Workshops and laboratories that run lasers, vacuum pumps and test rigs need clean cooling water at a steady temperature. Many have no central cold-water supply, or may not pour mains water away. They need an air-cooled recirculating water chiller that stands beside the machines, keeps its own store of water and serves up to three loads at once. Each load must be shut off by itself, and the unit must keep running when all three are shut.

The unit stands indoors and is rolled into place. It may be started with its water at room temperature. The operator brushes dust from the air side every month and has no tools. Water that leaks inside must be led to one hose connection, not onto the floor.

Each load has a supply and a return: one pair ends in an R1 male thread, two pairs take 13 mm hose. Some sites bring their own pipework, which joins the main supply and return by 50.5 mm sanitary clamps (ISO 2852). The store empties through an R1/2 male thread.

| Need | Target or limit |
|---|---|
| Yearly volume | 600 |
| Water temperature, adjustable | 12 to 22 °C |
| Cooling left for the loads | 7 kW at 12 °C, 8 kW at 15 °C |
| Room air | up to 30 °C |
| Flow at the main outlet | 50 L/min at 4 bar |
| Water held at the lowest permitted level | at least 30 L |
| Width; height | 620 mm; 1520 mm |
| Length with all fittings | 1550 mm |
| Dry mass | at most 220 kg |
| Supply | 480 V, three-phase, 60 Hz, 20 A circuit |
| Pull on any load connection | 200 N |
| Factory cost | at most US$ 6,500 |

## Design

**What the brief asks of the machine**

The pump's work ends up in the water. At 3 N m and 3450 rpm that is 3 × 361 = 1.1 kW, so 8 kW for the loads means removing 9.1 kW. With the compressor's 3.75 kW, about 13 kW must leave through the air side. At the mass limit with 60 L of water the unit weighs 280 kg. Four castors share that, about 70 kg each. On an uneven floor two diagonal castors can carry nearly all of it, 140 kg each, which would overload castors for 100 kg by 40%, so I buy them rated 150 kg. That spares only 7%, and the tank stands off centre, so each castor's load must be worked out before release; more than 150 kg calls for a stronger castor. They have brakes, since a 200 N pull on a hose is 7% of the weight and could roll the unit away.

**Decisions**

1. **Two storeys.** The air side stands above the machine bay. On one level, its 891 mm of fins behind a 1030 mm bay would make a cabinet of about 1.9 m, against 1550 allowed. A deck at 728 mm parts the two rooms.

2. **Two standing condenser slabs, with fans in the roof.** Each slab is 891 × 508 mm, together 0.91 m². A flat slab under the roof gets at most 0.62 × 1.18 = 0.73 m², and only in the largest cabinet allowed. Two 350 mm fans rated 2900 m³/h each give 1.61 / 0.91 = 1.8 m/s at the fins, less what fins and panel grilles hold back, which is still to be worked out. The slabs lie directly behind lift-off side panels, where a brush reaches them. Aluminium fins at 1.8 mm pitch give about 30 m².

3. **Boil the refrigerant in the tank.** A plate heat exchanger is smaller, but if its water stops it can freeze and split. Coils in an open tank only grow ice on their outside. They are 42.7 m of 12.7 × 0.6 copper tube: π × 0.0127 × 42.7 = 1.70 m². I estimate 9 K between water and refrigerant at 11 kW. One long coil would see four times the flow over four times the length, some 64 times the pressure drop, so there are four in parallel. A distributor feeds them through tubes of nearly equal length, 272 and 273 mm.

4. **A folded and welded tank.** It measures 368 × 322 × 509 mm inside. Drawing that depth would need several dies, which 600 a year won't repay. Two L-shaped walls and a floor of 1.2 mm stainless 304 need only two upright seams. The lower level mark lies 40 mm above the coils. There the tank holds 0.3676 × 0.3216 × 0.339 m = 40 L, less 5 L of coil. A float switch trips just below the mark.

5. **A fixed leak instead of a relief valve.** With all loads shut the pump still needs flow. A relief valve wastes nothing while the loads are open, but it can stick shut, and then the pump only heats the water inside it. I fit a 3 mm nozzle that always returns water to the tank. At 5 bar the jet runs at 32 m/s; with a flow coefficient of 0.8 that is about 11 L/min. The pump therefore delivers 66 L/min at 5 bar, which leaves 55. The narrowest main bore, 21.5 mm in the hose tails, sees 3.0 m/s.

6. **Manifolds that brace each other.** Each manifold hangs on one sanitary clamp, which holds against turning only by friction. A pull of 200 N on the outermost branch, 241 mm from the clamp, turns it with 48 N m. Two lapped straps make both manifolds one frame, so the clamps, 174 mm apart, take the turn as a pair of 277 N forces. The panel behind them is 2.5 mm thick; the other panels at that end are 1 mm.

7. **Refrigerant pressure on a warm start.** Warm water would raise the suction pressure and overload the condenser. The expansion valve has a charge that caps the suction. I size for 35 °C at the fins, since some warm air returns from the roof. The estimate there is up to 27 bar, with the tubes laid out for 28. The high-pressure switch can be set as high as 32, so I have it set to trip by 28 before the first run; a hot day may then stop the compressor.

8. **Pipes that let the compressor shake.** It stands on rubber. The discharge line rises 473 mm and runs 255 mm under the deck before it is held; a vibration test must clear that level run. The suction line makes a falling loop, and the capillaries have open coils.

9. **Stainless kept to the water side.** This follows from the cost aim. Frame and panels are powder-coated low-carbon steel, and the deck is galvanised. Posts, rails and pans are 2 mm sheet, folded so that the panels lie flush.

10. **One switch for everything live.** The running current is 8 + 2.1 + 0.7 + 0.2 = 11 A. A 16 A main breaker and 2.5 mm² cord suit the 20 A circuit. The cord ends on that breaker, which a handle on the door works.

**How the pieces are made at 600 a year**

- Sheet parts: laser and press brake, with no dies of their own; only the fan collars are rolled. The rest need straight bends, most with an inside radius equal to the thickness.
- Nipples, sockets, ferrules and nozzle: turned from pipe or bar, then TIG welded or screwed in.
- Copper lines: bent, with straight ends for brazing.
- Fins: stamped with collars; the hairpins are expanded into them.
- Foam: die-cut sheet.

**Bought**

Compressor, pump, fans, castors, ball and gate valves, elbows, hoses, expansion valve, drier, solenoid valve, pressure switches, gauges, switchgear, latches and display.

**Building it from the floor up**

1. Weld bearers, castor pads and dams into the base, coat it, and fit the castors.
2. Weld and passivate the tank. Lower in the brazed evaporator, add fittings and foam, and bolt the tank down.
3. Fit pump and water lines, then compressor and capillaries.
4. Add posts and the electrical box, already wired inside. From here on each cable is laid once its unit is in place.
5. Build the condenser with its liquid line and screw it to the deck. Lower the deck onto the discharge, feed and equaliser lines, and braze; then close the two foam halves round the discharge valve, not yet stuck, and wrap its line.
6. Fit rails, roof and fans.
7. Close the port end and hang the manifolds; then fit the control end, door, warning labels and side panels.
8. Slide the foam halves off the discharge valve, whose charging port lies under them, evacuate and charge the refrigerant circuit, and stick them on. Set the high-pressure switch to trip by 28 bar, then run the unit against a heat load.

**Against the brief**

| Target | Verdict |
|---|---|
| 600 a year | Not shown yet: of the metal pieces only the fins need a press tool, and 1,980 fins a unit, 1.2 million a year, repay it, but the hours that a unit takes have to be worked out |
| 12 to 22 °C | To be tested; laid out for 10 to 25 °C |
| 7 and 8 kW | To be tested; I expect about 7.9 and 9.1 kW after the pump's heat |
| Air to 30 °C, warm start | To be tested; the pressure margin at 35 °C is only about 1 bar, and if the switch trips, the condenser needs more fins or more air |
| 50 L/min at 4 bar | To be tested; 55 L/min is left if the pipes lose under 1 bar |
| 30 L at lowest level | Met, 35 L |
| Loads shut off singly; runs with all shut | Met: a ball valve on each of the six branches, and the open nozzle, whose 11 L/min takes up the pump's 1.1 kW with a rise of about 1.4 K |
| Width 620, height 1520 | Met: 555 over the latches, 599 with brake pedals swung outward, 1379 over the fan cables |
| Length 1550 | Met: 1405 with valve levers open and door handle included |
| 220 kg dry | To be weighed; the design figure is 170 kg, a sum over the pieces about 194 kg |
| 20 A circuit | Met, 11 A running |
| Connections | Met: R1, 13 mm hose, 50.5 clamps, R1/2 drain thread. Missed: the tank doesn't empty, since its floor lies 28 mm below the drain port's bore and about 3 L stays in; tank outlet and port must be lowered |
| 200 N pull | To be tested; a pull up or down puts about 60 MPa in the straps in their own plane, but their bending out of it, an outward pull and the panel's bending are not worked out, and must be before release |
| Brushing without tools | Met: two finger latches free each side panel; the 53 mm behind each centre post and the fins' upper 24 and lower 16 mm are reached only aslant |
| Leaks to one connection | Missed at the corners: the four castor corners, 89 × 85 mm each, lie outside the dams. A sloping cover over each must shed its water into the pan, but how it closes round the foot of the corner post, and how far the overflow hose, which skims one dam, must rise to make room, has still to be worked out; the model has no such covers, and they must be made before its release. The rest drains to a G1/2 socket with a 19 mm hose tail, bored 15.5 mm where one for 13 mm hose has only 9.5; about 2 mm of water stays in the pan, and the drain is to be tested while the tank overflows |
| US$ 6,500 | Not costed; served by decisions 4 and 9, but a priced parts list has to show it |

Trade-offs, all accepted except the hot shell:

- The nozzle always costs a sixth of the pump's flow.
- No flow switch is fitted; a low-pressure switch guards against frost.
- Every castor has a brake, so that one part serves all four corners; a pedal that is swung outward stands up to 24 mm proud.
- With a side panel off, the compressor's hot shell can be touched, so the supply must be off first. It stays hot for a while even then, and it must stay bare to shed its heat, so a label behind each side panel warns of it. A label doesn't keep a hand off, so this hazard stays open: a wire guard that lets the air through must be added, and isn't in the model yet. The discharge line would burn a hand too, so 10 mm of foam made for 150 °C covers it up to the deck, and two halves of the same foam enclose its valve; the vibration test must be run with this foam on.
- Drier and expansion valve are reached only through screwed end panels.

design.py (build123d, millimetres) builds the pieces and their assembly, and ends with product, the parts list, where each made piece names the folder of its shop programs. Its other words: bodies: what moves as one, the first standing still; joins: how the copies of a body hold; joints: a tree, each at 0 in the pose drawn; stops: copies that meet at the end of a range; followers: pushed along until they touch; rolls: how it runs on the floor; order: each copy with the way it comes from, and how far; show: about six seconds of the product at work; along: threaded on before the wire is fixed; pushed: stays until it is moved on; in_place: wound, tied or threaded where it sits; carries: the load of its use; yearly: how many are made in a year; spec: the ratings, loads, sizes and flows of such a product; turn: leaves its place by turning; drives: what moves each axis; tools: tool points with their payload; harnesses: wires and cables with their ends, holds and runs, cut to length. Part 1 of 8:

FILE: design.py
"""Air-cooled recirculating water chiller: 60 L tank, 66 L/min, 10 to 25 C."""

import math
from collections import namedtuple

from build123d import *


EX, EY, EZ = Vector(1, 0, 0), Vector(0, 1, 0), Vector(0, 0, 1)
UP = (Align.CENTER, Align.CENTER, Align.MIN)
CUT = Mode.SUBTRACT
BOTH = (1, -1)

# Threads and fasteners
G1, G12, G14, G114 = 33.249, 20.955, 13.157, 41.91  # pipe threads: parallel under a gasket, ISO 228, and a taper R in a parallel Rp where the thread seals, ISO 7-1
PITCH = {G1: 2.309, G114: 2.309, G12: 1.814, G14: 1.337, 3: 0.5, 4: 0.7, 5: 0.8, 6: 1, 8: 1.25, 10: 1.5, 12: 1.5, 16: 1.5, 19: 1, 20: 1.5, 22: 1.5, 25: 1.5}
CLEAR = {3: 3.4, 4: 4.5, 5: 5.5, 6: 6.6, 8: 9}
HEXAGON = {4: (7, 2.8, 3.2), 5: (8, 3.5, 4.7), 6: (10, 4, 5.2), 8: (13, 5.3, 6.8)}  # across flats, bolt head, nut
PAN_HEAD = {2.9: (5.5, 2.4), 3: (5.6, 2.4), 4: (8, 3.1), 4.2: (8, 3.5), 5: (9.5, 3.7)}  # across, high
CLINCH = {4: (5.4, 7.9, 2), 5: (6.4, 8.7, 2), 6: (8.7, 11, 4)}  # shank, body, height
TOOTHED = {6: (11, 6.4, 0.7), 8: (15, 8.4, 0.8)}  # lock washers, DIN 6798 A: outside, bore, thick
SEAL_T, SEAL_SET = 1.5, 1.2  # flat rubber seals, free and squeezed
STANDOFF_D = {3: 4.2, 4: 7.1, 5: 7.1}

# Cabinet: the port end faces -y, the control end +y
HALF_W, HALF_L = 275, 515
BASE_Z, ROOF_Z = 75, 1310
FRAME_T, PANEL_T, PORT_T, DOOR_T = 2, 1, 2.5, 1.5
REBATE = 17  # the posts' flanges lie this far behind the skin
SEAT = REBATE + FRAME_T  # and those of base and roof behind them
OPEN_X, OPEN_Y = 240, 475  # half the openings between the corner posts
POST_FLANGE, CORNER_R, RELIEF = 23, 8, 2
SILL_Z, SILL_TOP = 105, 135  # ledge of the base, and its flange's edge
HEAD_Z, HEAD_FOOT = 1277, 1253  # the same on the roof
FLOOR_Z = BASE_Z + FRAME_T
RAIL_Z, RAIL_H, RAIL_BRIMS = 752, 30, (28, 24)
CENTRE_FACE, CENTRE_BRIM = 21, 16
POST_SCREW_X, POST_SCREW_Y, CENTRE_SCREW_Y = 226, 463, 19
SILL_SCREW_Z, DECK_SCREW_Z, RAIL_SCREW_Z, COVER_SCREW_Z, HEAD_SCREW_Z = 121, 742, 795, 1230, 1264
BOX_SCREW_Z = (430, 670)
SIDE_SCREW_Y = (-POST_SCREW_Y, -CENTRE_SCREW_Y, CENTRE_SCREW_Y, POST_SCREW_Y)

# Panels
SEAM = 1
END_W, END_RIM = 2 * (OPEN_X - SEAM), 13
UPPER_Z = (RAIL_Z + RAIL_H, HEAD_Z - SEAM)
LOWER_Z = (SILL_Z + SEAM, RAIL_Z - SEAM)
SPLIT_X = -117  # seam between the port panel and the tank panel
UPPER_SCREW_Z, LOWER_SCREW_Z = 1224, 735
RAIL_STANDOFF_X, SILL_STANDOFF_X = (-103, 226), (-84, 211)
PORT_PANEL_Z = (SILL_Z, RAIL_Z - SEAM)
PORT_PANEL_SCREW_X, PORT_PANEL_SCREW_IN = (-212, -140), 9  # socket screws, for a ball-end key; the upper two are shimmed
PIN_D, PIN_HOLE, PIN_IN, PIN_APART = 4, 6, 8, 300  # pins that hold the lower edges
SILL_PIN_L, RAIL_PIN_L, PIN_THREAD, PIN_SLOT = 10, 6, 2.8, (0.6, 1.4)  # headless screws with shank, ISO 2342, set in thread lock
SIDE_W, SIDE_TOP, SIDE_RIM = OPEN_Y - CENTRE_FACE / 2 - 2 * SEAM, 1274, 16
SIDE_Y = (OPEN_Y + CENTRE_FACE / 2) / 2
GRILLE_HOLE, GRILLE_PITCH, GRILLE_COUNT, GRILLE_Z = 20, (27.7, 25.6), (15, 16), 999
SLOT, SLOT_ANGLE, SLOT_PITCH, SLOT_COUNT, SLOT_Z = (30, 6), 42, (53, 47.6), (8, 12), 434.5
LATCH_APART, LATCH_Z, LATCH_CUT, LATCH_TRAVEL = 276, 1240, (26, 46), 8
BOLT_W, BOLT_IN, BOLT_TIP = 12, (8.5, 12), 1281  # the latch's bolt
HOT_LABEL, HOT_LABEL_T = (80, 18), 0.5  # on the deck's edge, behind each side panel

# Castors
CASTOR_X, CASTOR_Y, CASTOR_PLATE, CASTOR_HOLES, CASTOR_PLATE_T = 228, 466, (68, 76), (48, 60), 3
WHEEL_D, WHEEL_W, CASTOR_TRAIL = 50, 34, 20
CASTOR_PEDAL = (70, 28)  # the brake's pedal: its reach from the king pin, and its width
CASTOR_PAD, CASTOR_PAD_T, PAD_GAP = (82, 78), 6, 3  # it leads the castor's load into both rims
DAM_CORNER, DAM_H = Vector(184, 428), 17  # dams round the open corners make the base a drip pan

# Fans
FAN_Y, FAN_D, FAN_BOLT_CIRCLE = 226, 350, 422
COLLAR_D, COLLAR_T, COLLAR_Z = 363, 1.5, (1284, 1337)
GUARD_R, GUARD_H, GUARD_WIRE, GUARD_RING, GUARD_PITCH, LEG_APART = 190, 62, 5, 2.2, 10.5, 13
FAN_MOTOR_D, FAN_PLATE_D = 120, 136
BLADES, BLADE_T, BLADE_CAMBER = 5, 1.5, [(-85, 48), (0, 14), (110, -12)]  # only their upper edges stand out of the collar

# Ports and manifolds; "out" counts from the skin of the port end
PORT_X, OUTLET_Z, INLET_Z, DRAIN_Z = -176, 663, 489, 157
FLANGE, FLANGE_T, FLANGE_HOLES = 60, 5, 45
SOCKET_D, DRAIN_SOCKET_D, SOCKET_OUT, THREAD_RELIEF = 40, 28, 12, 4
PIPE_D, PIPE_BORE, SMALL_D, SMALL_BORE = 33.7, 27.3, 21.3, 14.9  # 1 inch and 1/2 inch pipe, ISO 1127
PIPE = {G1: (PIPE_D, PIPE_BORE), G12: (SMALL_D, SMALL_BORE), G14: (13.5, 8.9)}
LEAD_IN = {G1: 1.5, G12: 1.2, G14: 0.9}  # chamfers down to the threads' roots
ENGAGE, SPARE_THREAD = {G1: 14, G12: 11, G14: 9}, 3  # how far the pipe threads are screwed in, and how much further they are cut
WELD_PLAY = 0.2  # of a pipe in the hole that it is welded into
FERRULE_D, FERRULE_LIP, FERRULE_BACK, FERRULE_BEAD, BEAD_R = 50.5, 2.85, 20, 43.5, 1.5  # sanitary clamp face, ISO 2852
FERRULE_HEEL = FERRULE_LIP + (FERRULE_D - G1) / 2 * math.tan(math.radians(FERRULE_BACK))  # where the back meets the neck
FERRULE_FLARE = (26, 34)
CLAMP_OUT, GASKET_T, CLAMP_D, CLAMP_W, CLAMP_BOLT = 58, 1.6, 62, 16, 37
CLAMP_TURN = (-30, 46)
HEADER_OUT, HEADER_D, HEADER_WALL, HEADER_X = 147, 48.3, 2, (-116, 104)
CAP_T, CAP_R, CAP_SPIGOT = 4, 3, 4
BEND_D, BEND_R = 42.4, 38  # butt-weld elbow, 1 1/4 inch
BRANCH_X, BRANCH_HOLES = (-75, -5, 65), [d + WELD_PLAY for d in (PIPE_D, SMALL_D, SMALL_D)]
BRANCH_ROOT = {G1: 14, G12: 19}  # the branches start this far from the manifold's axis
LARGE_VALVE = dict(thread=G1, bore=25, length=74, flats=40, ball=37, stem=10, neck=28, high=46, reach=120, out=223, roll=0)
SMALL_VALVE = dict(thread=G12, bore=14, length=55, flats=26, ball=22, stem=7, neck=19, high=32, reach=92, out=250, roll=20)
LEVER_T, LEVER_TAB, STEM_WALL, GRIP_T = 2.5, 4, 4, 1.5
OUTLET_OUT, DRAIN_OUT = 320, 100
STRAP_X, STRAP_W, STRAP_T, STRAP_HOLES = -29, 30, 3, 46
ELBOW = {G1: (35, 38, 41), G12: (25, 25, 28)}  # centre to face, body, band
TAIL = {G1: (25, 36, 28), G12: (13, 22, 28)}  # hose bore, across flats, length of the barbs
TAIL_HEX, TAPE_T = 8, 0.5

# Funnel, level gauge, drains
FILL_X, FILL_Z, FILL_OUT, FILL_HOLE, FILL_LIP = 68, 573, 43, 42, 46  # a grommet in the panel steadies the fill pipe
FUNNEL_D, FUNNEL_WALL, FUNNEL_Z = 75, 3, (616, 765)
FUNNEL_CAP_D, FUNNEL_CAP_H = 81, 32
LEVEL_X, LEVEL_Z, LEVEL_SLOT, LEVEL_Y, LEVEL_D = 198, (378, 608), (250, 15), -503, 12
LEVEL_BORE, LEVEL_REACH, LEVEL_STOP, LEVEL_BARBS = 9, 28, 7, 16  # from an elbow's corner to its nut's face, and to the tube's end
LEVEL_MARKS, LEVEL_RING = 65, (11, 2)  # two O-rings, this far apart, grip the tube as level marks
LOW_MARK = (sum(LEVEL_Z) - LEVEL_MARKS) / 2
SWIVEL_SEAL = (12, 8)  # the gasket in a G1/4 swivel nut
GATE_X, GATE_Z, GATE_HOLE, HANDWHEEL_D = 77, 147, 36, 50
GATE_Y, GATE_L, GATE_LEAD, GATE_TURNS = -466, 48, 3, 4.5
SPOUT_OUT, SPOUT_HEX, SPOUT_FLATS, SPOUT_D = 24, 8, 27, 26
SPOUT_X, SPOUT_Z, SPOUT_HOLE = 10, 87, 19  # the housing drain, a G1/2 socket on the base rail, whose bore lies level with the pan's floor
SPOUT_TAIL = (19, 24, 28)  # its hose tail: hose bore, across flats, length of the barbs
GATE_FLATS, GATE_HEX, REST_PLAY = 26, 12, 0.5  # the valve's hexagons, one of which lies in a fork
HANDWHEEL_SEAT = 65  # from the valve's axis
SOCKET_IN, DRAIN_SOCKET_IN = 32, HALF_L + GATE_Y - ELBOW[G12][0] + ENGAGE[G12]
PORT_FERRULE_L = CLAMP_OUT - GASKET_T / 2 - SOCKET_OUT + ENGAGE[G1]
DRAIN_STUB_L = DRAIN_OUT - SOCKET_OUT + ENGAGE[G12]
OUTLET_L = OUTLET_OUT - LARGE_VALVE["out"] - LARGE_VALVE["length"] / 2 + ENGAGE[G1]

# Tank: 367.6 x 321.6 x 508.8 inside, 60 L at the brim; round the coils it holds 35 L at the lower mark and 47 L at the overflow
TANK_X = (-127, 243)
TANK_Y, TANK_Z, TANK_T, FOAM_T = (-420, -96), (120, 630), 1.2, 8
TANK = Vector(TANK_X[0], TANK_Y[0], TANK_Z[0])  # the origin of its pieces
TANK_W, TANK_L, TANK_H = (b - a for a, b in (TANK_X, TANK_Y, TANK_Z))
LID_RIM, LID_OVER = 15, FOAM_T + TANK_T + 1
BEARER_Y, BEARER_W, BEARER_L = (-339, -113), 34, 504  # the bearers reach from sill to sill
TANK_FOOT, TANK_FOOT_X, TANK_BOLT_X = (20, 10), (-200, 243), (-182, -154)
SUCTION_Y, RETURN_AT, OVERFLOW_AT, BYPASS_AT, FLOAT_AT = -165, (-245, 586), (-192, 575), (-133, 595), (-355, 569)  # y and z on the pump's side
TANK_DRAIN_X, PROBE_X, PROBE_BOSS, PROBE_BOSS_L = 141, -105, 20, 14
FLOAT_D, FLOAT_IN, FLOAT_DROP = 28, 60, FLOAT_AT[1] - LOW_MARK + 10.5  # it switches just under the lower mark, with the coils still covered
NIPPLE_L, NIPPLE_IN, STUB_D, STUB_BORE, STUB_BARBS = {G1: 33, G12: 37}, 5, 12, 9, 18
STRAINER, STRAINER_SLOT, STRAINER_PITCH, STRAINER_SLOTS = (76, 110, 15), (60, 2), 4, 15  # three times the outlet's area
STRAINER_HANDLE, STIRRUP_Z, STIRRUP_H, STIRRUP_PLAY = (20, 360), 145, 20, 0.5  # for cleaning it is drawn up out of a stirrup and tilted over the coils

# Pump and water lines
PUMP = Vector(PORT_X, 250, 193)  # on its axis, between motor and casing
MOTOR_D, MOTOR_L, CASING_D, CASING_L, PUMP_INLET, PUMP_OUTLET = 142, 215, 160, 148, 160, (65, 95)
IMPELLER_D = 125  # two of them give a head of 51 m
PUMP_LEAD = (0, 86, -122)  # where its cable leaves the terminal box
PUMP_BOX, PUMP_BOX_Z, PUMP_HUMP_Z = (76, 75, 99), (-133, -34), -90  # its width, and its height at the lid and over the terminals
COWL_L, COWL_SCREW_Z, MOTOR_RIBS = 82, -144, 28
BAND_D, BAND_W, BAND_T = 168, 14, 2  # it clamps the casing to the motor
SEAT_H = 20  # channels under pump and compressor
PUMP_FEET, PUMP_FOOT_AT, PUMP_FOOT_T = (112, 90), 90, 8
SUPPLY_X, SUPPLY_Z, SUPPLY_RISE_Y, SUPPLY_SKEW, SUPPLY_R, SUPPLY_WALL = -230, 520, -405, 18, 51, 2
TEE = Vector(PORT_X, PUMP.Y - PUMP_OUTLET[0], SUPPLY_Z)
TEE_WAY = (-EY).rotate(Axis.Z, -SUPPLY_SKEW)
UNION_FACE, UNION_END = 59, 85  # from the tee's centre
RISER_Z = (PUMP.Z + PUMP_OUTLET[1] - ENGAGE[G1], SUPPLY_Z - ELBOW[G1][0] + ENGAGE[G1])
SLEEVE_D, LAGGING_D, LAGGING_BORE, BYPASS_LAGGING = 50, 58, 44, 36
TAPE_Y = (-290, -205, -105, 5)  # where the float switch's cable is taped to the supply pipe
TIE_W, TIE_T, RISER_TIE_Z, SUPPLY_TIE_AT, SUCTION_TIE_Y = 4.8, 1.2, (429, 471), (100, 154), 44  # cable ties round the lagging
HOSE = {25: 33, 13: 19, 12: 18}  # bore: outside
HOSE_RIB, HOSE_RIB_PITCH, HOSE_CUFF = (20, 3), 7, 40
HOSE_AT = {thread: ELBOW[thread][0] + TAIL_HEX for thread in ELBOW}  # a hose ends this far from its elbow's corner
SUCTION_CORNER = Vector(PORT_X, SUCTION_Y, PUMP.Z)
RETURN_CORNER = Vector(PORT_X, *RETURN_AT)
DIP_MOUTH = Vector(20, -366, 380)  # the warm water jets into the front coil and has to cross the others on its way to the outlet
DIP_D, DIP_WALL, DIP_R, DIP_SPIGOT, DIP_SCREW, RETURN_IN = 26.9, 1.6, 54, 30, 9, 20  # it is plugged into the return nipple and pinned by a screw
RETURN_END, RETURN_NIPPLE_L = Vector(TANK.X + RETURN_IN, *RETURN_AT), NIPPLE_L[G1] - NIPPLE_IN + RETURN_IN
DIP_PATH = [RETURN_END - EX * DIP_SPIGOT, RETURN_END + EX * 50, (DIP_MOUTH.X, DIP_MOUTH.Y, RETURN_END.Z), DIP_MOUTH]
INLET_CORNER = Vector(PORT_X, SOCKET_IN - ENGAGE[G1] + ELBOW[G1][0] - HALF_L, INLET_Z)
OVERFLOW_CORNER = Vector(-166, *OVERFLOW_AT)
DRAIN_CORNER = Vector(PORT_X, GATE_Y, DRAIN_Z)
SUPPLY_PATH = [TEE + TEE_WAY * UNION_END, TEE + TEE_WAY * ((SUPPLY_X - TEE.X) / TEE_WAY.X), (SUPPLY_X, SUPPLY_RISE_Y, SUPPLY_Z), (PORT_X, SUPPLY_RISE_Y, OUTLET_Z), (PORT_X, SOCKET_IN - HALF_L, OUTLET_Z)]
SUCTION_HOSE = [SUCTION_CORNER + EY * HOSE_AT[G1], PUMP - EY * (PUMP_INLET + TAIL_HEX)]
RETURN_SAG, RETURN_R = 315, 105
RETURN_HOSE = [RETURN_CORNER - EZ * HOSE_AT[G1], (PORT_X, RETURN_CORNER.Y, RETURN_SAG), (PORT_X, INLET_CORNER.Y, RETURN_SAG), INLET_CORNER - EZ * HOSE_AT[G1]]
OVERFLOW_X, OVERFLOW_R = -217, (80, 120, 500, 67, 67)  # it sweeps past the return hose and drops behind the post
OVERFLOW_END, OVERFLOW_HOLE = Vector(75, GATE_Y, 90), 21  # it ends in an eye of the valve's rest, beside the housing drain
OVERFLOW_HOSE = [OVERFLOW_CORNER - EZ * HOSE_AT[G12], OVERFLOW_CORNER - EZ * 90, (OVERFLOW_X, -224, 420), (OVERFLOW_X, -315, 300), *[(OVERFLOW_X, GATE_Y, z) for z in (204, 101)], OVERFLOW_END]
DRAIN_HOSE = [(GATE_X - GATE_L / 2 - TAIL_HEX, GATE_Y, GATE_Z), (-5, GATE_Y, GATE_Z), (-95, GATE_Y, DRAIN_Z), DRAIN_CORNER + EX * HOSE_AT[G12]]
BYPASS_TAP, BYPASS_CORNER = Vector(SUPPLY_X, BYPASS_AT[0], SUPPLY_Z), Vector(SUPPLY_X, *BYPASS_AT)
BYPASS_HOSE = [(TANK.X - FOAM_T, *BYPASS_AT), BYPASS_CORNER + EX * LEVEL_STOP]
BYPASS_STUB_L, BYPASS_NOZZLE_D, BYPASS_ROOT, BYPASS_BORE, BYPASS_THROAT = 35, 14, 13, 3, 8
BYPASS_NOZZLE_L = BYPASS_CORNER.Z - LEVEL_REACH + ENGAGE[G14] - SUPPLY_Z - BYPASS_ROOT
FILL_PIPE_L = HALF_L + FILL_OUT - ELBOW[G1][0] + ENGAGE[G1] + TANK_Y[0] + NIPPLE_IN
LEVEL_STUB_L = TANK_Y[0] + NIPPLE_IN - LEVEL_Y - LEVEL_REACH + ENGAGE[G14]

# Condenser: a slab behind each side
DECK_Z, DECK_T, DECK_LIP, DECK_HALF_L = 728, 1.5, 24, 493
INNER_X = HALF_W - SEAT  # deck and coil covers lie against the posts' flanges
COVER_Z, COVER_LIP, COVER_HALF_L = 1252, 32, 470
TUBE_D, TUBE_WALL, TUBE_PITCH, TUBES_HIGH = 9.52, 0.45, 25.4, 20
EXPANDED_D, EXPANDED_BORE = 10, 9.15  # the hairpins are laced loosely, then widened into the fins' collars
FIN_T, FIN_PITCH = 0.15, 1.8  # 30 m2 of collared fins
FINS, STACKS = 165, 3  # fins in a stack, and stacks along a slab
FIN_W = 32
PACK_TUBES = TUBES_HIGH // 2  # two packs stand on each other in a slab
PACK_X, PACK_Z, PACK_H, PACK_L = 214, 736, PACK_TUBES * TUBE_PITCH, STACKS * FINS * FIN_PITCH
TUBE_X = PACK_X + FIN_W / 2
HAIRPIN_Y, BEND_TUBE_D, SPIGOT = (-450, 454), 9, 8  # bends and stubs enter the hairpins, whose ends aren't belled
CIRCUIT, CIRCUITS = 10, 2  # tubes in each circuit, and circuits in a slab
COIL_HEADER = {"gas": (170, 485, CIRCUIT - 1), "liquid": (198, 468, 0)}  # x, y and the lowest tube that it serves
COPPER_HEADER_D, COPPER_HEADER_WALL, COIL_HEADER_END, STUB_STOP = 22.22, 2.5, 15, 6  # a header's wall laps its tubes by three times theirs
END_SHEET_FLANGE, END_SHEET_SCREW, END_SHEET_LAND = 20, 12, 18  # the land carries the fans' cables
LINE_D, LINE_WALL, LINE_R, SOCKET_DEEP, TEE_STOP, BRAZE_PLAY = 12.7, 0.8, 25, 10, 8, 0.1
GROMMET_HOLE, GROMMET_BORE, GROMMET_LIP = 25, 13, 29
SMALL_GROMMET_HOLE, SMALL_GROMMET_BORE, SMALL_GROMMET_LIP = 12.7, 6.5, 14
DECK_VENT, DECK_VENT_AT, DECK_VENT_PITCH, DECK_VENTS = (60, 8), (-40, 130), (24, 75), (10, 2)  # the fans air the machine bay through these

# Evaporator: four like coils side by side, 1.7 m2, all under the lower level mark
COIL_X, COIL_Z, COIL_APART = (-70, 178), 135, 72  # the ends of their straight runs, and the lowest run
COIL_D, COIL_WALL, COIL_R, COIL_PITCH, COIL_TURNS, COILS = 12.7, 0.6, 26.5, 18, 16, 4
COIL_HALF = math.sqrt(COIL_R ** 2 - (COIL_PITCH / 4) ** 2)  # each bend climbs half a pitch
COIL_Y = [sum(TANK_Y) / 2 + (k - (COILS - 1) / 2) * COIL_APART for k in range(COILS)]
COIL_RUNS = [(-BOTH[k % 2], COIL_Z + k * COIL_PITCH / 2) for k in range(2 * COIL_TURNS)]  # side and height
EVAPORATOR_EXIT_Y, EVAPORATOR_EXIT_Z, FEED_X, VAPOUR_X, COLD_SOCKET = -70, 595, 150, 92, 12
HEADER_SLOT, HEADER_LIP = 30, 35  # the headers leave the tank through slots, on rubber edging
DISTRIBUTOR, DISTRIBUTOR_D, DISTRIBUTOR_L, DISTRIBUTOR_CIRCLE, DISTRIBUTOR_NOZZLE = Vector(224, sum(TANK_Y) / 2 - COIL_HALF, 460), 26, 32, 14, 4.5
COIL_INLET, REDUCER_L = Vector(DISTRIBUTOR.X, -COIL_HALF, COIL_Z + 52), 8
COIL_OUTLET = Vector(VAPOUR_X, COIL_HALF, EVAPORATOR_EXIT_Z - STUB_STOP)
COIL_BENDS = [Vector(x, side * COIL_HALF, z) for side, z in COIL_RUNS for x in COIL_X[::side]][1:-1]
COIL_JOINT = Vector(sum(COIL_X) / 2, -COIL_HALF, COIL_Z + COIL_TURNS * COIL_PITCH / 2)  # a coupling joins two lengths of tube
COIL_HALVES = {"lower": [COIL_INLET, Vector(COIL_INLET.X, COIL_INLET.Y, COIL_Z), *COIL_BENDS[:2 * COIL_TURNS], COIL_JOINT],
               "upper": [COIL_OUTLET, Vector(VAPOUR_X, COIL_HALF, COIL_BENDS[-1].Z), *reversed(COIL_BENDS[2 * COIL_TURNS:]), COIL_JOINT]}
COMB_X, COMB_W, COMB_T, COMB_END = (-20, 110), 28, 1.5, 10
HANGER_Z, HANGER_HEAD, HANGER_BOLT, HANGER_LUG, HANGER_LUG_T = 480, 22, (13, 6), 18, 4  # the outer combs are bolted down on lugs of the finished tank
FEED_TUBE_D, FEED_TUBE_WALL, FEED_TUBE_R = 6, 0.8, 18
FEED_FALLS, FEED_BOW = {"outer": (35, 58), "inner": (55, 38)}, (70, 157)  # straight at top and foot; the inner tubes bow out, so that all four are as long
JETS = [(EX * DISTRIBUTOR_CIRCLE / 2).rotate(Axis.Z, 90 * k) + EZ * (SOCKET_DEEP - DISTRIBUTOR_L) for k in range(COILS)]
FEED_HEADER_WALL, FEED_HEADER_R = 1.5, 34
FEED_HEADER = [DISTRIBUTOR, *[(x, y, EVAPORATOR_EXIT_Z) for x, y in ((DISTRIBUTOR.X, DISTRIBUTOR.Y), (FEED_X, -160), (FEED_X, EVAPORATOR_EXIT_Y))]]
VAPOUR_HEADER = Vector(VAPOUR_X, COIL_Y[0] + COIL_HALF - COIL_HEADER_END, EVAPORATOR_EXIT_Z)  # its capped end
VAPOUR_HEADER_L, COIL_HOLES, VAPOUR_BORE = EVAPORATOR_EXIT_Y - VAPOUR_HEADER.Y, [COIL_HEADER_END + k * COIL_APART for k in range(COILS)], 19.2

# Compressor and its lines
COMPRESSOR, COMPRESSOR_D, COMPRESSOR_H, COMPRESSOR_SEAM = Vector(55, 95, 115), 224, 334, 133
COMPRESSOR_FEET, FOOT_T, MOUNT_H = 190, 3, 28
TERMINAL_BOX, TERMINAL_BOX_ANGLE, TERMINAL_BOX_Z, COMPRESSOR_LEAD_Z = (76, 112, 36), 152, 218, 190
OIL_GLASS_Z, OIL_GLASS_D, OIL_BOSS, LIFTING_EYE = 72, 28, 6, (36, 16)
DISCHARGE_CORNER, VAPOUR_CORNER = Vector(0, 275, 215), Vector(208, -20, 370)
DISCHARGE_WAY, VAPOUR_WAY = (Vector(corner.X - COMPRESSOR.X, corner.Y - COMPRESSOR.Y).normalized() for corner in (DISCHARGE_CORNER, VAPOUR_CORNER))
VALVE_R, VALVE_TAPS, SPUD = 131, 6.5, 25.4  # service valves on 1-14 spuds
DISCHARGE_VALVE, VAPOUR_VALVE = (Vector(COMPRESSOR.X, COMPRESSOR.Y, corner.Z) + way * VALVE_R for corner, way in ((DISCHARGE_CORNER, DISCHARGE_WAY), (VAPOUR_CORNER, VAPOUR_WAY)))
COLD_D, COLD_WALL, COLD_R, COLD_LAGGING = 19.05, 1, 38, 33
DRIER_D, DRIER_L, SOLENOID_L, GLASS_L, LINK_L = 64, 140, 90, 80, 35
EXPANSION = Vector(FEED_X, -25, DECK_Z + DECK_T + DRIER_D / 2)
EXPANSION_IN, EXPANSION_OUT, EXPANSION_NECK, EXPANSION_TOP = 45, 31, 22, 38
SOLENOID_TUBE, SOLENOID_SEAT, SOLENOID_TOP, SOLENOID_TIP = 16, 21, 63, 69  # the coil sits on the armature's tube, between bonnet and nut
SOLENOID_PLUG = (33, (SOLENOID_SEAT + SOLENOID_TOP) / 2)
GLASS_WINDOW, GLASS_SEAT = 22, 17
LINK_GAP = LINK_L - 2 * SOCKET_DEEP
GLASS_Y = EXPANSION.Y + EXPANSION_IN + LINK_GAP
SOLENOID_Y = GLASS_Y + GLASS_L + LINK_GAP
DRIER_Y = SOLENOID_Y + SOLENOID_L + LINK_GAP
SADDLE_HOLES = 84
LIQUID_TEE, GAS_TEE = Vector(0, COIL_HEADER["liquid"][1], EXPANSION.Z), Vector(0, COIL_HEADER["gas"][1], 838)
GAS_ELBOW, ELBOW_STOP, DISCHARGE_RUN_Z = Vector(0, 20, GAS_TEE.Z), 12, 688  # the run under the deck takes up the compressor's shaking
DISCHARGE_LINE = [DISCHARGE_VALVE + DISCHARGE_WAY * 5, DISCHARGE_CORNER, *[(0, y, DISCHARGE_RUN_Z) for y in (DISCHARGE_CORNER.Y, GAS_ELBOW.Y)], GAS_ELBOW - EZ * ELBOW_STOP]
GAS_LINK_L = GAS_TEE.Y - TEE_STOP - GAS_ELBOW.Y - ELBOW_STOP
HOT_LAGGING, HOT_LAGGING_START = LINE_D + 20, 23  # foam on the discharge line, from this far beyond its valve's middle up to the deck
LIQUID_LINE = [LIQUID_TEE - EY * TEE_STOP, (0, 412, EXPANSION.Z), (FEED_X, 412, EXPANSION.Z), (FEED_X, DRIER_Y + DRIER_L - SOCKET_DEEP, EXPANSION.Z)]
FEED_LINE = [(FEED_X, EVAPORATOR_EXIT_Y - COLD_SOCKET, EVAPORATOR_EXIT_Z), (FEED_X, EXPANSION.Y, EVAPORATOR_EXIT_Z), EXPANSION - EZ * (EXPANSION_OUT - COLD_SOCKET)]
VAPOUR_LOOP_X, VAPOUR_LOOP_Z = -120, 485  # a loop that falls all the way takes up the compressor's rocking
VAPOUR_LOOP = [(x, VAPOUR_CORNER.Y, z) for x, z in ((VAPOUR_X, EVAPORATOR_EXIT_Z), (VAPOUR_LOOP_X, EVAPORATOR_EXIT_Z), (VAPOUR_LOOP_X, VAPOUR_LOOP_Z), (VAPOUR_CORNER.X, VAPOUR_LOOP_Z))]
EQUALISER_TAP = Vector(-45, VAPOUR_CORNER.Y, EVAPORATOR_EXIT_Z)  # a tee behind the phial, in the loop's still leg
VAPOUR_LEAD = [(VAPOUR_X, EVAPORATOR_EXIT_Y - COLD_SOCKET, EVAPORATOR_EXIT_Z), VAPOUR_LOOP[0], EQUALISER_TAP + EX * TEE_STOP]
VAPOUR_LINE = [EQUALISER_TAP - EX * TEE_STOP, *VAPOUR_LOOP[1:], VAPOUR_CORNER, VAPOUR_VALVE + VAPOUR_WAY * 5]
BULB_D, BULB_L, BULB_TUBE = 12, 70, (2, 0.8)
BULB_BOW_Y, BULB_BOW_Z = -110, 820  # the spare length of its tube lies coiled above the deck
BULB = EQUALISER_TAP + Vector(25, (COLD_D + BULB_D) / 2)  # on the side of the level run
BULB_RISER = BULB + EX * (BULB_L + 20)
EQUALISER_D, EQUALISER_WALL, EQUALISER_R, EQUALISER_X, EQUALISER_Z = 6, 0.8, 18, 120, 665  # it brings the vapour's pressure under the valve's diaphragm
EQUALISER_LINE = [EQUALISER_TAP + EZ * (COLD_D / 2 + 1), *[Vector(x, EQUALISER_TAP.Y, z) for x, z in ((EQUALISER_TAP.X, EQUALISER_Z), (EQUALISER_X, EQUALISER_Z), (EQUALISER_X, EXPANSION.Z - 8))]]
FAN_RISER, SIGNAL_RISER, FAN_CABLES_APART, SIGNAL_BUNDLE = (172, 376), (-196, 426), 16, 10  # where the cables rise through box top and deck
FAN_RISERS, FAN_ENTRIES = ([(x, y + side * FAN_CABLES_APART / 2) for side in BOTH] for x, y in (FAN_RISER, (0, 0)))
DECK_GROMMETS = [(0, GAS_ELBOW.Y), (BULB_RISER.X, BULB_RISER.Y), SIGNAL_RISER]

# Electrical box
BOX_W, BOX_H, BOX_T, BOX_Y, BOX_Z, BOX_FLANGE = 430, 306, DECK_T, 326, 550, 21
BOX_D, BOX_TOP = HALF_L - SEAT - BOX_Y, BOX_Z + BOX_H / 2
BOX_MOUTH = (BOX_W - 2 * BOX_T, BOX_H - 2 * BOX_T)
BOX_RIM, BOX_RIM_OUT, DOOR_SEAL_W, DOOR_SEAL_T = 24, 13.5, 10, 6  # the rim's edge squeezes the door's seal by a third
PLATE, PLATE_T, PLATE_OUT, PLATE_HOLES = (416, 280), 2, 10, (396, 260)
DIN_RAILS, DIN_H = {"upper": (0, 76, 414), "lower": (-55, -70, 190)}, 7.5  # x, y, length; 35 x 7.5, EN 60715
DUCT, DUCT_SLOT, DUCT_PITCH = (387.5, 30, 60), 8, 12.5
POWER_TIER, CONTROL_TIER, CLAMP_DEEP = 30, 10, 3  # the terminals lie so far above the rail, and so deep in their mouths

Gear = namedtuple("Gear", "wide high deep nose shoulder rows")  # a row of terminals: its side, its tier and its poles
LINE_ROW, LOAD_ROW = (1, POWER_TIER, 3), (-1, POWER_TIER, 3)
BREAKER = Gear(53.4, 85, 68, 45, 44, {"top": LINE_ROW, "foot": LOAD_ROW})
CONTACTOR = Gear(45, 85, 97, 51, 68, {"top": LINE_ROW, "foot": LOAD_ROW, "control": (-1, CONTROL_TIER, 2)})
OVERLOAD = Gear(45, 70, 92, 40, 60, {"top": LINE_ROW, "foot": LOAD_ROW, "control": (1, CONTROL_TIER, 2)})
PHASE_RELAY = Gear(22.5, 85, 90, 45, 60, {"foot": LOAD_ROW, "control": (-1, CONTROL_TIER, 2)})
POWER_SUPPLY = Gear(32, 85, 102, 55, 90, {"foot": LOAD_ROW, "control": (-1, CONTROL_TIER, 2)})
TERMINAL = Gear(6.2, 47.7, 42, 33.4, 31.5, {"top": (1, 17, 1), "foot": (-1, 17, 1)})
TIER_PITCH = 16
TIER_TERMINAL = Gear(6.2, 76, 62, 40, 54, {f"{row} {k + 1}": (side, CONTROL_TIER + k * TIER_PITCH, 1) for row, side in (("top", 1), ("foot", -1)) for k in range(3)})
END_STOP = Gear(8, 44, 28, 20, 20, {})
SWITCHGEAR = {  # where each copy sits along its rail
    "Main breaker": (BREAKER, {"upper": [-98]}), "Fan breaker": (BREAKER, {"upper": [-FAN_RISER[0]]}), "Control breaker": (BREAKER, {"upper": [100]}),
    "Contactor": (CONTACTOR, {"upper": [-47, 0, 50]}), "Phase relay": (PHASE_RELAY, {"upper": [139]}), "Power supply": (POWER_SUPPLY, {"upper": [175]}),
    "Compressor overload": (OVERLOAD, {"lower": [-47]}), "Pump overload": (OVERLOAD, {"lower": [0]}), "Fan terminal": (TIER_TERMINAL, {"upper": [-128.5]}),
    "Earth terminal": (TERMINAL, {"lower": [-117, -73, 26, -123.5, -130], "upper": [-141.5, -135]}), "End stop": (END_STOP, {"upper": [-203, 195.5], "lower": [-137.5, -109.5, -80.5, 33.5]}),
}

# Main board: its screw terminals and plugs, in the mounting plate's x and y
MAIN_BOARD, MAIN_BOARD_AT, BOARD_T, BOARD_R, BOARD_EDGE, BOARD_POST = (160, 80), (122, -78), 1.6, 2, 5, 10
TOP_SOCKETS = {"J1": 175, "J2": 62.5, "J3": 75, "J4": 87.5, "J5": 100, "J6": 112.5, "J7": 125, "J8": 137.5}  # 24 V, two overloads, door, three coils, phase relay
FOOT_SOCKETS = {"J9": 62, "J10": 104, "J11": 126, "J12": 148, "J13": 175}  # low pressure, probe, level, high pressure, remote start
PLUGS = {"J14": (190, -60), "J15": (190, -78), "J16": (190, -96)}  # display, stop button, solenoid
SOCKET_EDGE = 6
SOCKET_NETS = {
    "J1": ("VIN", "GND"), "J15": ("+24V", "STOP"), "J4": ("STOP", "SAFE"), "J12": ("SAFE", "HIGH"), "J3": ("HIGH", "TRIP1"), "J2": ("SAFE", "TRIP2"),  # the safety chain
    "J5": ("COIL1", "GND"), "J6": ("COIL2", "GND"), "J7": ("COIL3", "GND"), "J16": ("VALVE", "GND"),
    "J8": ("+24V", "PHASE"), "J9": ("+24V", "LOW"), "J11": ("+24V", "LEVEL"), "J13": ("+24V", "REMOTE"), "J10": ("PROBE", "GND"), "J14": ("+5V", "A", "B", "GND"),
}

# Cable entries in the box's bottom: thread, cable, depth in the box, and where each lies along x
POWER_CABLE, PUMP_CABLE, FAN_CABLE, SENSOR_CABLE = 12, 9.6, 6.7, 5
GLANDS = {"Box gland": (20, POWER_CABLE, 46, [-107, -48]), "Pump gland": (16, PUMP_CABLE, 46, [5]), "Sensor gland": (12, SENSOR_CABLE, 30, [*list(FOOT_SOCKETS.values())[:4], -136])}
GLAND_L, GLAND_NUT = {12: 18, 16: 22, 20: 24, 25: 28}, {12: 17, 16: 22, 20: 26, 25: 32}
EARTH_STUD, FRAME_STUD = (-165, -70), Vector(136, HALF_L - SEAT - FRAME_T, SILL_SCREW_Z)  # in the mounting plate, and in the base's flange above any spilt water
LUG_T = 1
WELD_STUD_M, WELD_STUD_L, WELD_STUD_NECK, WELD_STUD_FLANGE, WELD_STUD_H = 6, 10, 2, 7.5, 1  # ISO 13918 PT
TIE_MOUNT, TIE_MOUNT_H = 12.5, 4
DOOR_SWITCH_Y, DOOR_BOND_Y = 70, 20
CORD_LANE_X, CORD_LANE_Y, CORD_LANE_Z = (-106, -98, -90), (-105, -44), 41  # where the cord's cores cross the lower rail
CONTROL_LANE, DRIP_LOOP_Z, JACKET_IN = 14, 352, 17  # control wires above the plate, cables under their glands, and jackets above them

# Pressure switches and gauges
SWITCH_X, SWITCH_Z, SWITCH_HOLES, SWITCH_TAP = (-165, -70), 450, 25, (22, 62)  # high and low pressure
SWITCH_W, SWITCH_H, SWITCH_DEEP, SWITCH_T = 60, 78, 42, 2
SWITCH_LEAD = (22, -46, SWITCH_TAP[0])  # their cable entry
BRACKET, BRACKET_HOLES, HEAD_HOLE = (52, 72), [(-18, 49, 0), (18, 49, 0)], 10  # each sits on a plate that is screwed on from the machine bay
GAUGE_X, GAUGE_Z, GAUGE_D, GAUGE_CIRCLE, GAUGE_TAP, DIAL_D = (-90, 90), 325, 63, 75, 50, 58
CAPILLARY_D, CAPILLARY_BORE, CAPILLARY_R = 2.4, 1.2, 12
FLARE, FLARE_TUBE, FLARE_CONE, FLARE_THREAD, FLARE_STOP = 11.11, 6.35, (4.8, 9), (3, 12), 6  # 1/4 inch flare, 7/16-20 UNF with a 45 degree cone, SAE J513
FLARE_NUT, FLARE_MOUTH = (17, 11), -9  # its hexagon, and how far it reaches over the cone
FLARE_SEAT = [(d, (FLARE_CONE[0] - d) / 2) for d in FLARE_CONE]
FLARE_BACK = [(d, (FLARE_CONE[1] - d) / 2 - 1) for d in (FLARE_CONE[1], FLARE_TUBE + 0.2)]  # where the nut presses on the sleeve
LOOP_W, LOOP_PITCH, LOOP_TURNS = 29, 24, 2  # open coils that take up the compressor's shaking
SWITCH_RUN_Z, GAUGE_RUN_Y = 339, 410
LOW_SWITCH_TURN, LOW_GAUGE_TURN = Vector(190, 70, 415), Vector(225, 50, 415)  # round the compressor
P_CLIP_T, P_CLIP_W, P_CLIP_EYE, P_CLIP_POST = 1.2, 9.5, 9, 10
CLIP_X, CLIP_APART, CLIP_RUN = {"High gauge": 10, "Low switch": 90, "Low gauge": 170}, 34, 70  # past their coils the long lines are clipped to the box's back
CLIPPED_PITCH, CLIPPED_TURNS = 12, {"High gauge": 2, "Low switch": 3, "Low gauge": 3}  # so that no span rings at the compressor's speed
CLIP_Y, CLIP_Z = BOX_Y + BOX_T - P_CLIP_POST - P_CLIP_T - CAPILLARY_D / 2, LOW_SWITCH_TURN.Z

# Control end
GAUGE_PANEL_Z, DOOR_Z, DOOR_RIM = (LOWER_Z[0], 390), (392, LOWER_Z[1]), 11
GAUGE_SCREW_X, GAUGE_SCREW_Z = 200, 370
CORD_GLAND = (GLANDS["Box gland"][3][0], 190)
DOOR_W, DOOR_H = END_W - 2 * SEAM, DOOR_Z[1] - DOOR_Z[0]
HINGE_X, HINGE_OUT, HINGE_Z, HINGE_L = OPEN_X + 5, 5.5, (450, 695), 30
LOCK_X, LOCK_DEEP, LOCK_TONGUE = -175, 32, 32
KEEPER_L, KEEPER_LEGS, KEEPER_HOLES = 56, (16, 24), [(0, -12, -15), (0, 12, -15)]
ISOLATOR_PLATE, ISOLATOR_T, ISOLATOR_HOLES, ISOLATOR_SEAT, ISOLATOR_BOSS = 64, 6, 48, 2.5, (26, 16)  # a handle on the door works the main breaker
ISOLATOR_GRIP, PADLOCK_HOLE, PADLOCK_AT = (12, 56, 26), 8, (20, 19)
SHAFT, SHAFT_PLAY, SHAFT_IN, SHAFT_HUB, DRIVE_H = 8, 0.6, 10, 14, 28
CONTROLLER_Z, STOP_Z = 1130, 1010
HOOD, HOOD_Z, HOOD_STUDS, HOOD_ENTRY = (200, 240, 60), 1090, (222, 180), 78

# Controller: places count from the middle of its fascia
FASCIA, FASCIA_T, FASCIA_HOLES, FASCIA_CUT = (180, 130), 2, (166, 112), (152, 108)
DISPLAY_AT, DISPLAY_VIEW, DISPLAY_DEEP, WINDOW_T = (-5, 15.5), (73, 39), 14, 1
LAMPS, LAMP_D, LAMP_HOLE = [(-54, 23), (-54, 7.5)], 4.06, 4
SMALL_KEY, SMALL_KEYS = (11.5, 11.5), [(-56.5 + 28.6 * k, -28.5) for k in range(4)]
LARGE_KEY, LARGE_KEYS = (14.5, 11.5), [(62, 33), (62, 0)]
KEY_TRAVEL, STOP_TRAVEL, KEY_LAMP, KEY_LAMP_D = 0.3, 5, (5.6, 3.9), 2
DISPLAY_BOARD_T, DISPLAY_HEADER, DISPLAY_PLUG_X, BUZZER = 2, (-15.9, 32.5), 68, (-60, -47)


# ---------------------------------------------------------------- features

def at(point, z=EZ, x=None):
    """A place with its z axis along z and, where it matters, its x axis along x."""
    return Plane(point, x_dir=x, z_dir=z).location


def radial(radius, angle):
    return Vector(radius * math.cos(math.radians(angle)), radius * math.sin(math.radians(angle)))


def rod(start, way, d, length, mode=Mode.ADD):
    with Locations(at(start, way)):
        Cylinder(d / 2, length, align=UP, mode=mode)


def drill(points, way, d, depth):
    with Locations(*[at(point, way) for point in points]):
        Cylinder(d / 2, depth, align=UP, mode=CUT)


def block(xs, ys, zs, mode=Mode.ADD):
    with Locations((min(xs), min(ys), min(zs))):
        Box(*(abs(b - a) for a, b in (xs, ys, zs)), align=Align.MIN, mode=mode)


def pad(width, height, radius, start, depth, centre=(0, 0), mode=Mode.ADD):
    """A rounded rectangle, extruded along z."""
    with BuildSketch(Plane.XY.offset(start)) as outline:
        with Locations(centre):
            RectangleRounded(width, height, radius)
    extrude(outline.sketch, depth, EZ, mode=mode)


def hexagon(flats, start, height, mode=Mode.ADD):
    with BuildSketch(Plane.XY.offset(start)) as outline:
        RegularPolygon(flats / 2, 6, major_radius=False)
    extrude(outline.sketch, height, EZ, mode=mode)


def turn(*corners, mode=Mode.ADD):
    """A profile of (diameter, z) corners, revolved about z."""
    with BuildSketch(Plane.XZ) as profile:
        Polygon(*[(d / 2, z) for d, z in corners], align=None)
    revolve(profile.sketch, Axis.Z, mode=mode)


def folded(plane, corners, t, radii={}):
    """The section of a folded sheet: the metal lies left of the corners, and bends have an inside radius of t unless radii says otherwise."""
    face = [Vector(*corner) for corner in corners]
    ways = [(b - a).normalized() for a, b in zip(face, face[1:])]
    lefts = [EZ.cross(way) for way in (ways[0], *ways, ways[-1])]
    back = [p + (a + b) * (t / (1 + a.dot(b))) for p, a, b in zip(face, lefts, lefts[1:])]
    with BuildSketch(plane) as section:
        Polygon(*face, *reversed(back), align=None)
        for k in range(1, len(face) - 1):
            inside, outside = (back[k], face[k]) if ways[k - 1].cross(ways[k]).Z > 0 else (face[k], back[k])
            fillet(section.vertices().sort_by_distance(inside)[0], radii.get(k, t))
            fillet(section.vertices().sort_by_distance(outside)[0], radii.get(k, t) + t)
    return section.sketch


def channel(plane, width, depth, t):
    """A U whose back lies at 0 and whose legs hang down."""
    return folded(plane, [(width / 2, -depth), (width / 2, 0), (-width / 2, 0), (-width / 2, -depth)], t)


def tray(width, height, depth, t):
    """A sheet with its face at z = 0 and four rims folded toward -z."""
    extrude(channel(Plane.XZ, width, depth, t), height / 2 - 2 * t, both=True)
    extrude(channel(Plane.YZ, height, depth, t), width / 2 - 2 * t, both=True)


def run(path, d, bore, radius, mode=Mode.ADD):
    """A round section swept through the corners of a path, bent to radius."""
    with BuildLine() as line:
        FilletPolyline(*path, radius=radius) if len(path) > 2 else Line(*path)
    with BuildSketch(Plane(path[0], z_dir=Vector(path[1]) - Vector(path[0]))) as section:
        Circle(d / 2)
        if bore:
            Circle(bore / 2, mode=CUT)
    sweep(section.sketch, line.line, mode=mode)


def trimmed(path, first, last):
    """The same path, shorter at its two ends."""
    path = [Vector(point) for point in path]
    return [path[0] + (path[1] - path[0]).normalized() * first, *path[1:-1], path[-1] + (path[-2] - path[-1]).normalized() * last]


def looped(start, end, pitch=LOOP_PITCH, turns=LOOP_TURNS):
    """The corners of a level run with an open coil standing on its middle."""
    start, end = Vector(start), Vector(end)
    way = (end - start).normalized()
    first, aside = (start + end) / 2 - way * (turns * pitch / 2), EZ.cross(way)
    ring = [Vector(), EZ, EZ + aside, aside]
    return [start, *[first + ring[k % 4] * LOOP_W + way * (k * pitch / 4) for k in range(4 * turns + 1)], end]


def bent_tube(path, d, bore, radius, trim=(0, 0)):
    """A tube, hose or sleeve whose origin is the first point of its path."""
    with BuildPart() as tube:
        run([point - Vector(path[0]) for point in trimmed(path, *trim)], d, bore, radius)
    return tube.part


def straight_tube(d, bore, length):
    with BuildPart() as tube:
        Cylinder(d / 2, length, align=UP)
        Hole(bore / 2)
    return tube.part


def copies(piece, places):
    return [place * piece for place in places]


# ---------------------------------------------------------------- standard parts

def make_pan_screw(d, length):
    across, high = PAN_HEAD[d]
    with BuildPart() as screw:
        Cylinder(across / 2, high, align=UP)
        fillet(screw.edges().group_by(Axis.Z)[-1], 0.6 * high)
        rod((0, 0, 0), -EZ, d, length)
        with Locations(*[Location((0, 0, high), (0, 0, angle)) for angle in (0, 90)]):
            Box(0.9 * d, 0.2 * d, high, mode=CUT)
    return screw.part


def make_tapping_screw(d, length):
    with BuildPart() as screw:
        add(make_pan_screw(d, length - 0.8 * d))
        with Locations((0, 0, -length)):
            Cone(0.1 * d, d / 2, 0.8 * d, align=UP)
    return screw.part


def make_bolt(d, length):
    with BuildPart() as bolt:
        hexagon(HEXAGON[d][0], 0, HEXAGON[d][1])
        rod((0, 0, 0), -EZ, d, length)
    return bolt.part


def make_socket_screw(length):
    """M4, ISO 4762."""
    with BuildPart() as screw:
        turn((0, -length), (4, -length), (4, 0), (7, 0), (7, 4), (0, 4))
        hexagon(3, 1.8, 2.2, CUT)
    return screw.part


def make_nut(d, flats=None, height=None):
    with BuildPart() as nut:
        hexagon(flats or HEXAGON[d][0], 0, height or HEXAGON[d][2])
        Hole(d / 2)
    return nut.part


def make_clinch_nut(d):
    shank, body, height = CLINCH[d]
    with BuildPart() as nut:
        turn((d, -0.9), (shank, -0.9), (shank, 0), (body, 0), (body, height), (d, height))
    return nut.part


def make_standoff(d, length):
    return straight_tube(STANDOFF_D[d], d, length)


def make_screwed_pin(length):
    with BuildPart() as pin:
        add(make_stud(PIN_D, length))
        block((-PIN_SLOT[0] / 2, PIN_SLOT[0] / 2), (-PIN_D, PIN_D), (length - PIN_SLOT[1], length), CUT)
    return pin.part


def make_stud(d, length):
    with BuildPart() as stud:
        Cylinder(d / 2, length, align=UP)
        chamfer(stud.edges().group_by(Axis.Z)[-1], 0.5)
    return stud.part

# ---------------------------------------------------------------- frame

def pan(rim, flange):
    """Base and roof: a sheet whose four rims step inward to a flange, with an ear over each corner post."""
    pad(2 * HALF_W, 2 * HALF_L, CORNER_R, 0, FRAME_T)
    for plane, half, opening in ((Plane.XZ, HALF_W, OPEN_Y), (Plane.YZ, HALF_L, OPEN_X)):
        with Locations(*[plane.location * Pos(side * half, 0) for side in BOTH]):
            Box(4 * FRAME_T, 4 * FRAME_T, 2 * (opening - 0.5 + RELIEF), mode=CUT)
        wall = [(half, 0), (half, rim), (half - SEAT, rim), (half - SEAT, flange)]
        extrude(folded(plane, [*[(-x, z) for x, z in reversed(wall)], *wall], FRAME_T), opening - 0.5, both=True)


def pan_nut_holes(z):
    """For the clinch nuts that the posts are screwed to."""
    for side in BOTH:
        drill([(side * (HALF_W - SEAT), y, z) for y in SIDE_SCREW_Y], -side * EX, CLINCH[5][0], FRAME_T)
        drill([(hand * POST_SCREW_X, side * (HALF_L - SEAT), z) for hand in BOTH], -side * EY, CLINCH[5][0], FRAME_T)


def make_folded_base():
    sill, screws = SILL_Z - BASE_Z, SILL_SCREW_Z - BASE_Z
    with BuildPart() as base:
        pan(sill, SILL_TOP - BASE_Z)
        pan_nut_holes(screws)
        drill([(x, SEAT - HALF_L, screws) for x in SILL_STANDOFF_X], EY, STANDOFF_D[5], FRAME_T)
        drill([(side * GAUGE_SCREW_X, HALF_L - SEAT, screws) for side in BOTH], -EY, STANDOFF_D[5], FRAME_T)
        drill([(x, PORT_PANEL_SCREW_IN - HALF_L, sill) for x in PORT_PANEL_SCREW_X], -EZ, CLINCH[4][0], FRAME_T)
        drill([pin.position - EZ * BASE_Z for pin in SILL_PINS], EZ, PIN_D, FRAME_T)
        drill([(bolt.position.X, bolt.position.Y, 0) for bolt in CASTOR_BOLTS], EZ, CLEAR[6], FRAME_T)
        drill([FRAME_STUD - EZ * BASE_Z], EY, 6, FRAME_T)
    return base.part


def make_base():
    """The drain's hole reaches down into the bend, so it is drilled after folding."""
    with BuildPart() as base:
        add(make_folded_base())
        drill([(SPOUT_X, -HALF_L, SPOUT_Z - BASE_Z)], EY, SPOUT_HOLE, 2 * FRAME_T)
    return base.part


def make_roof():
    """Drawn as it is folded, with its top face at z = 0 and its rims upward."""
    head = ROOF_Z - HEAD_Z
    with BuildPart() as roof:
        pan(head, ROOF_Z - HEAD_FOOT)
        pan_nut_holes(ROOF_Z - HEAD_SCREW_Z)
        drill([(0, side * FAN_Y, 0) for side in BOTH], EZ, COLLAR_D + 0.2, FRAME_T)
        drill(FAN_BOLTS, EZ, CLINCH[6][0], FRAME_T)
        drill([(x, y, 0) for x, y in FAN_ENTRIES], EZ, SMALL_GROMMET_HOLE, FRAME_T)
        with GridLocations(2 * HALF_W - sum(BOLT_IN), 2 * SIDE_Y, 2, 2):
            with Locations(*[(0, side * LATCH_APART / 2, head - FRAME_T) for side in BOTH]):
                Box(BOLT_IN[1] - BOLT_IN[0] + 0.6, BOLT_W + 3, FRAME_T, align=UP, mode=CUT)
    return roof.part


def make_right_post():
    """The post to the right of either end, with its origin at the foot of its outer corner."""
    end, side = OPEN_X - HALF_W, HALF_L - OPEN_Y
    end_hole, side_hole = POST_SCREW_X - HALF_W, HALF_L - POST_SCREW_Y
    corners = [(end - POST_FLANGE, REBATE), (end, REBATE), (end, 0), (0, 0), (0, side), (-REBATE, side), (-REBATE, side + POST_FLANGE)]
    with BuildPart() as post:
        extrude(folded(Plane.XY, corners, FRAME_T, {3: CORNER_R - FRAME_T}), ROOF_Z - FRAME_T - FLOOR_Z, EZ)
        for zs in ((0, SILL_Z + 3 - FLOOR_Z), (HEAD_Z - 3 - FLOOR_Z, ROOF_Z)):  # the flanges stop short of the ledges
            block((end - POST_FLANGE, end + FRAME_T), (REBATE - FRAME_T, SEAT), zs, CUT)
            block((-SEAT, FRAME_T - REBATE), (side - FRAME_T, side + POST_FLANGE), zs, CUT)
        drill([(-REBATE, side_hole, z - FLOOR_Z) for z in (SILL_SCREW_Z, DECK_SCREW_Z, COVER_SCREW_Z, HEAD_SCREW_Z)], -EX, CLEAR[5], FRAME_T)
        drill([(end_hole, REBATE, z - FLOOR_Z) for z in (SILL_SCREW_Z, *BOX_SCREW_Z, HEAD_SCREW_Z)], EY, CLEAR[5], FRAME_T)
        drill([(end_hole, REBATE, RAIL_SCREW_Z - FLOOR_Z)], EY, CLINCH[5][0], FRAME_T)
        drill([(end_hole, REBATE, z - FLOOR_Z) for z in (GAUGE_SCREW_Z, UPPER_SCREW_Z)], EY, STANDOFF_D[5], FRAME_T)
    return post.part


def make_left_post():
    with BuildPart() as post:
        mirror(make_right_post(), Plane.YZ)
    return post.part


def make_centre_post():
    """A hat section, with its face at x = 0."""
    half, foot = CENTRE_FACE / 2, SILL_Z + FRAME_T
    wing = [(0, half), (-REBATE, half), (-REBATE, half + CENTRE_BRIM)]
    with BuildPart() as post:
        extrude(folded(Plane.XY, [*[(x, -y) for x, y in reversed(wing)], *wing], FRAME_T), HEAD_Z - FRAME_T - foot, EZ)
        drill([(-REBATE, side * CENTRE_SCREW_Y, z - foot) for side in BOTH for z in (SILL_SCREW_Z, DECK_SCREW_Z, COVER_SCREW_Z, HEAD_SCREW_Z)], -EX, CLEAR[5], FRAME_T)
    return post.part
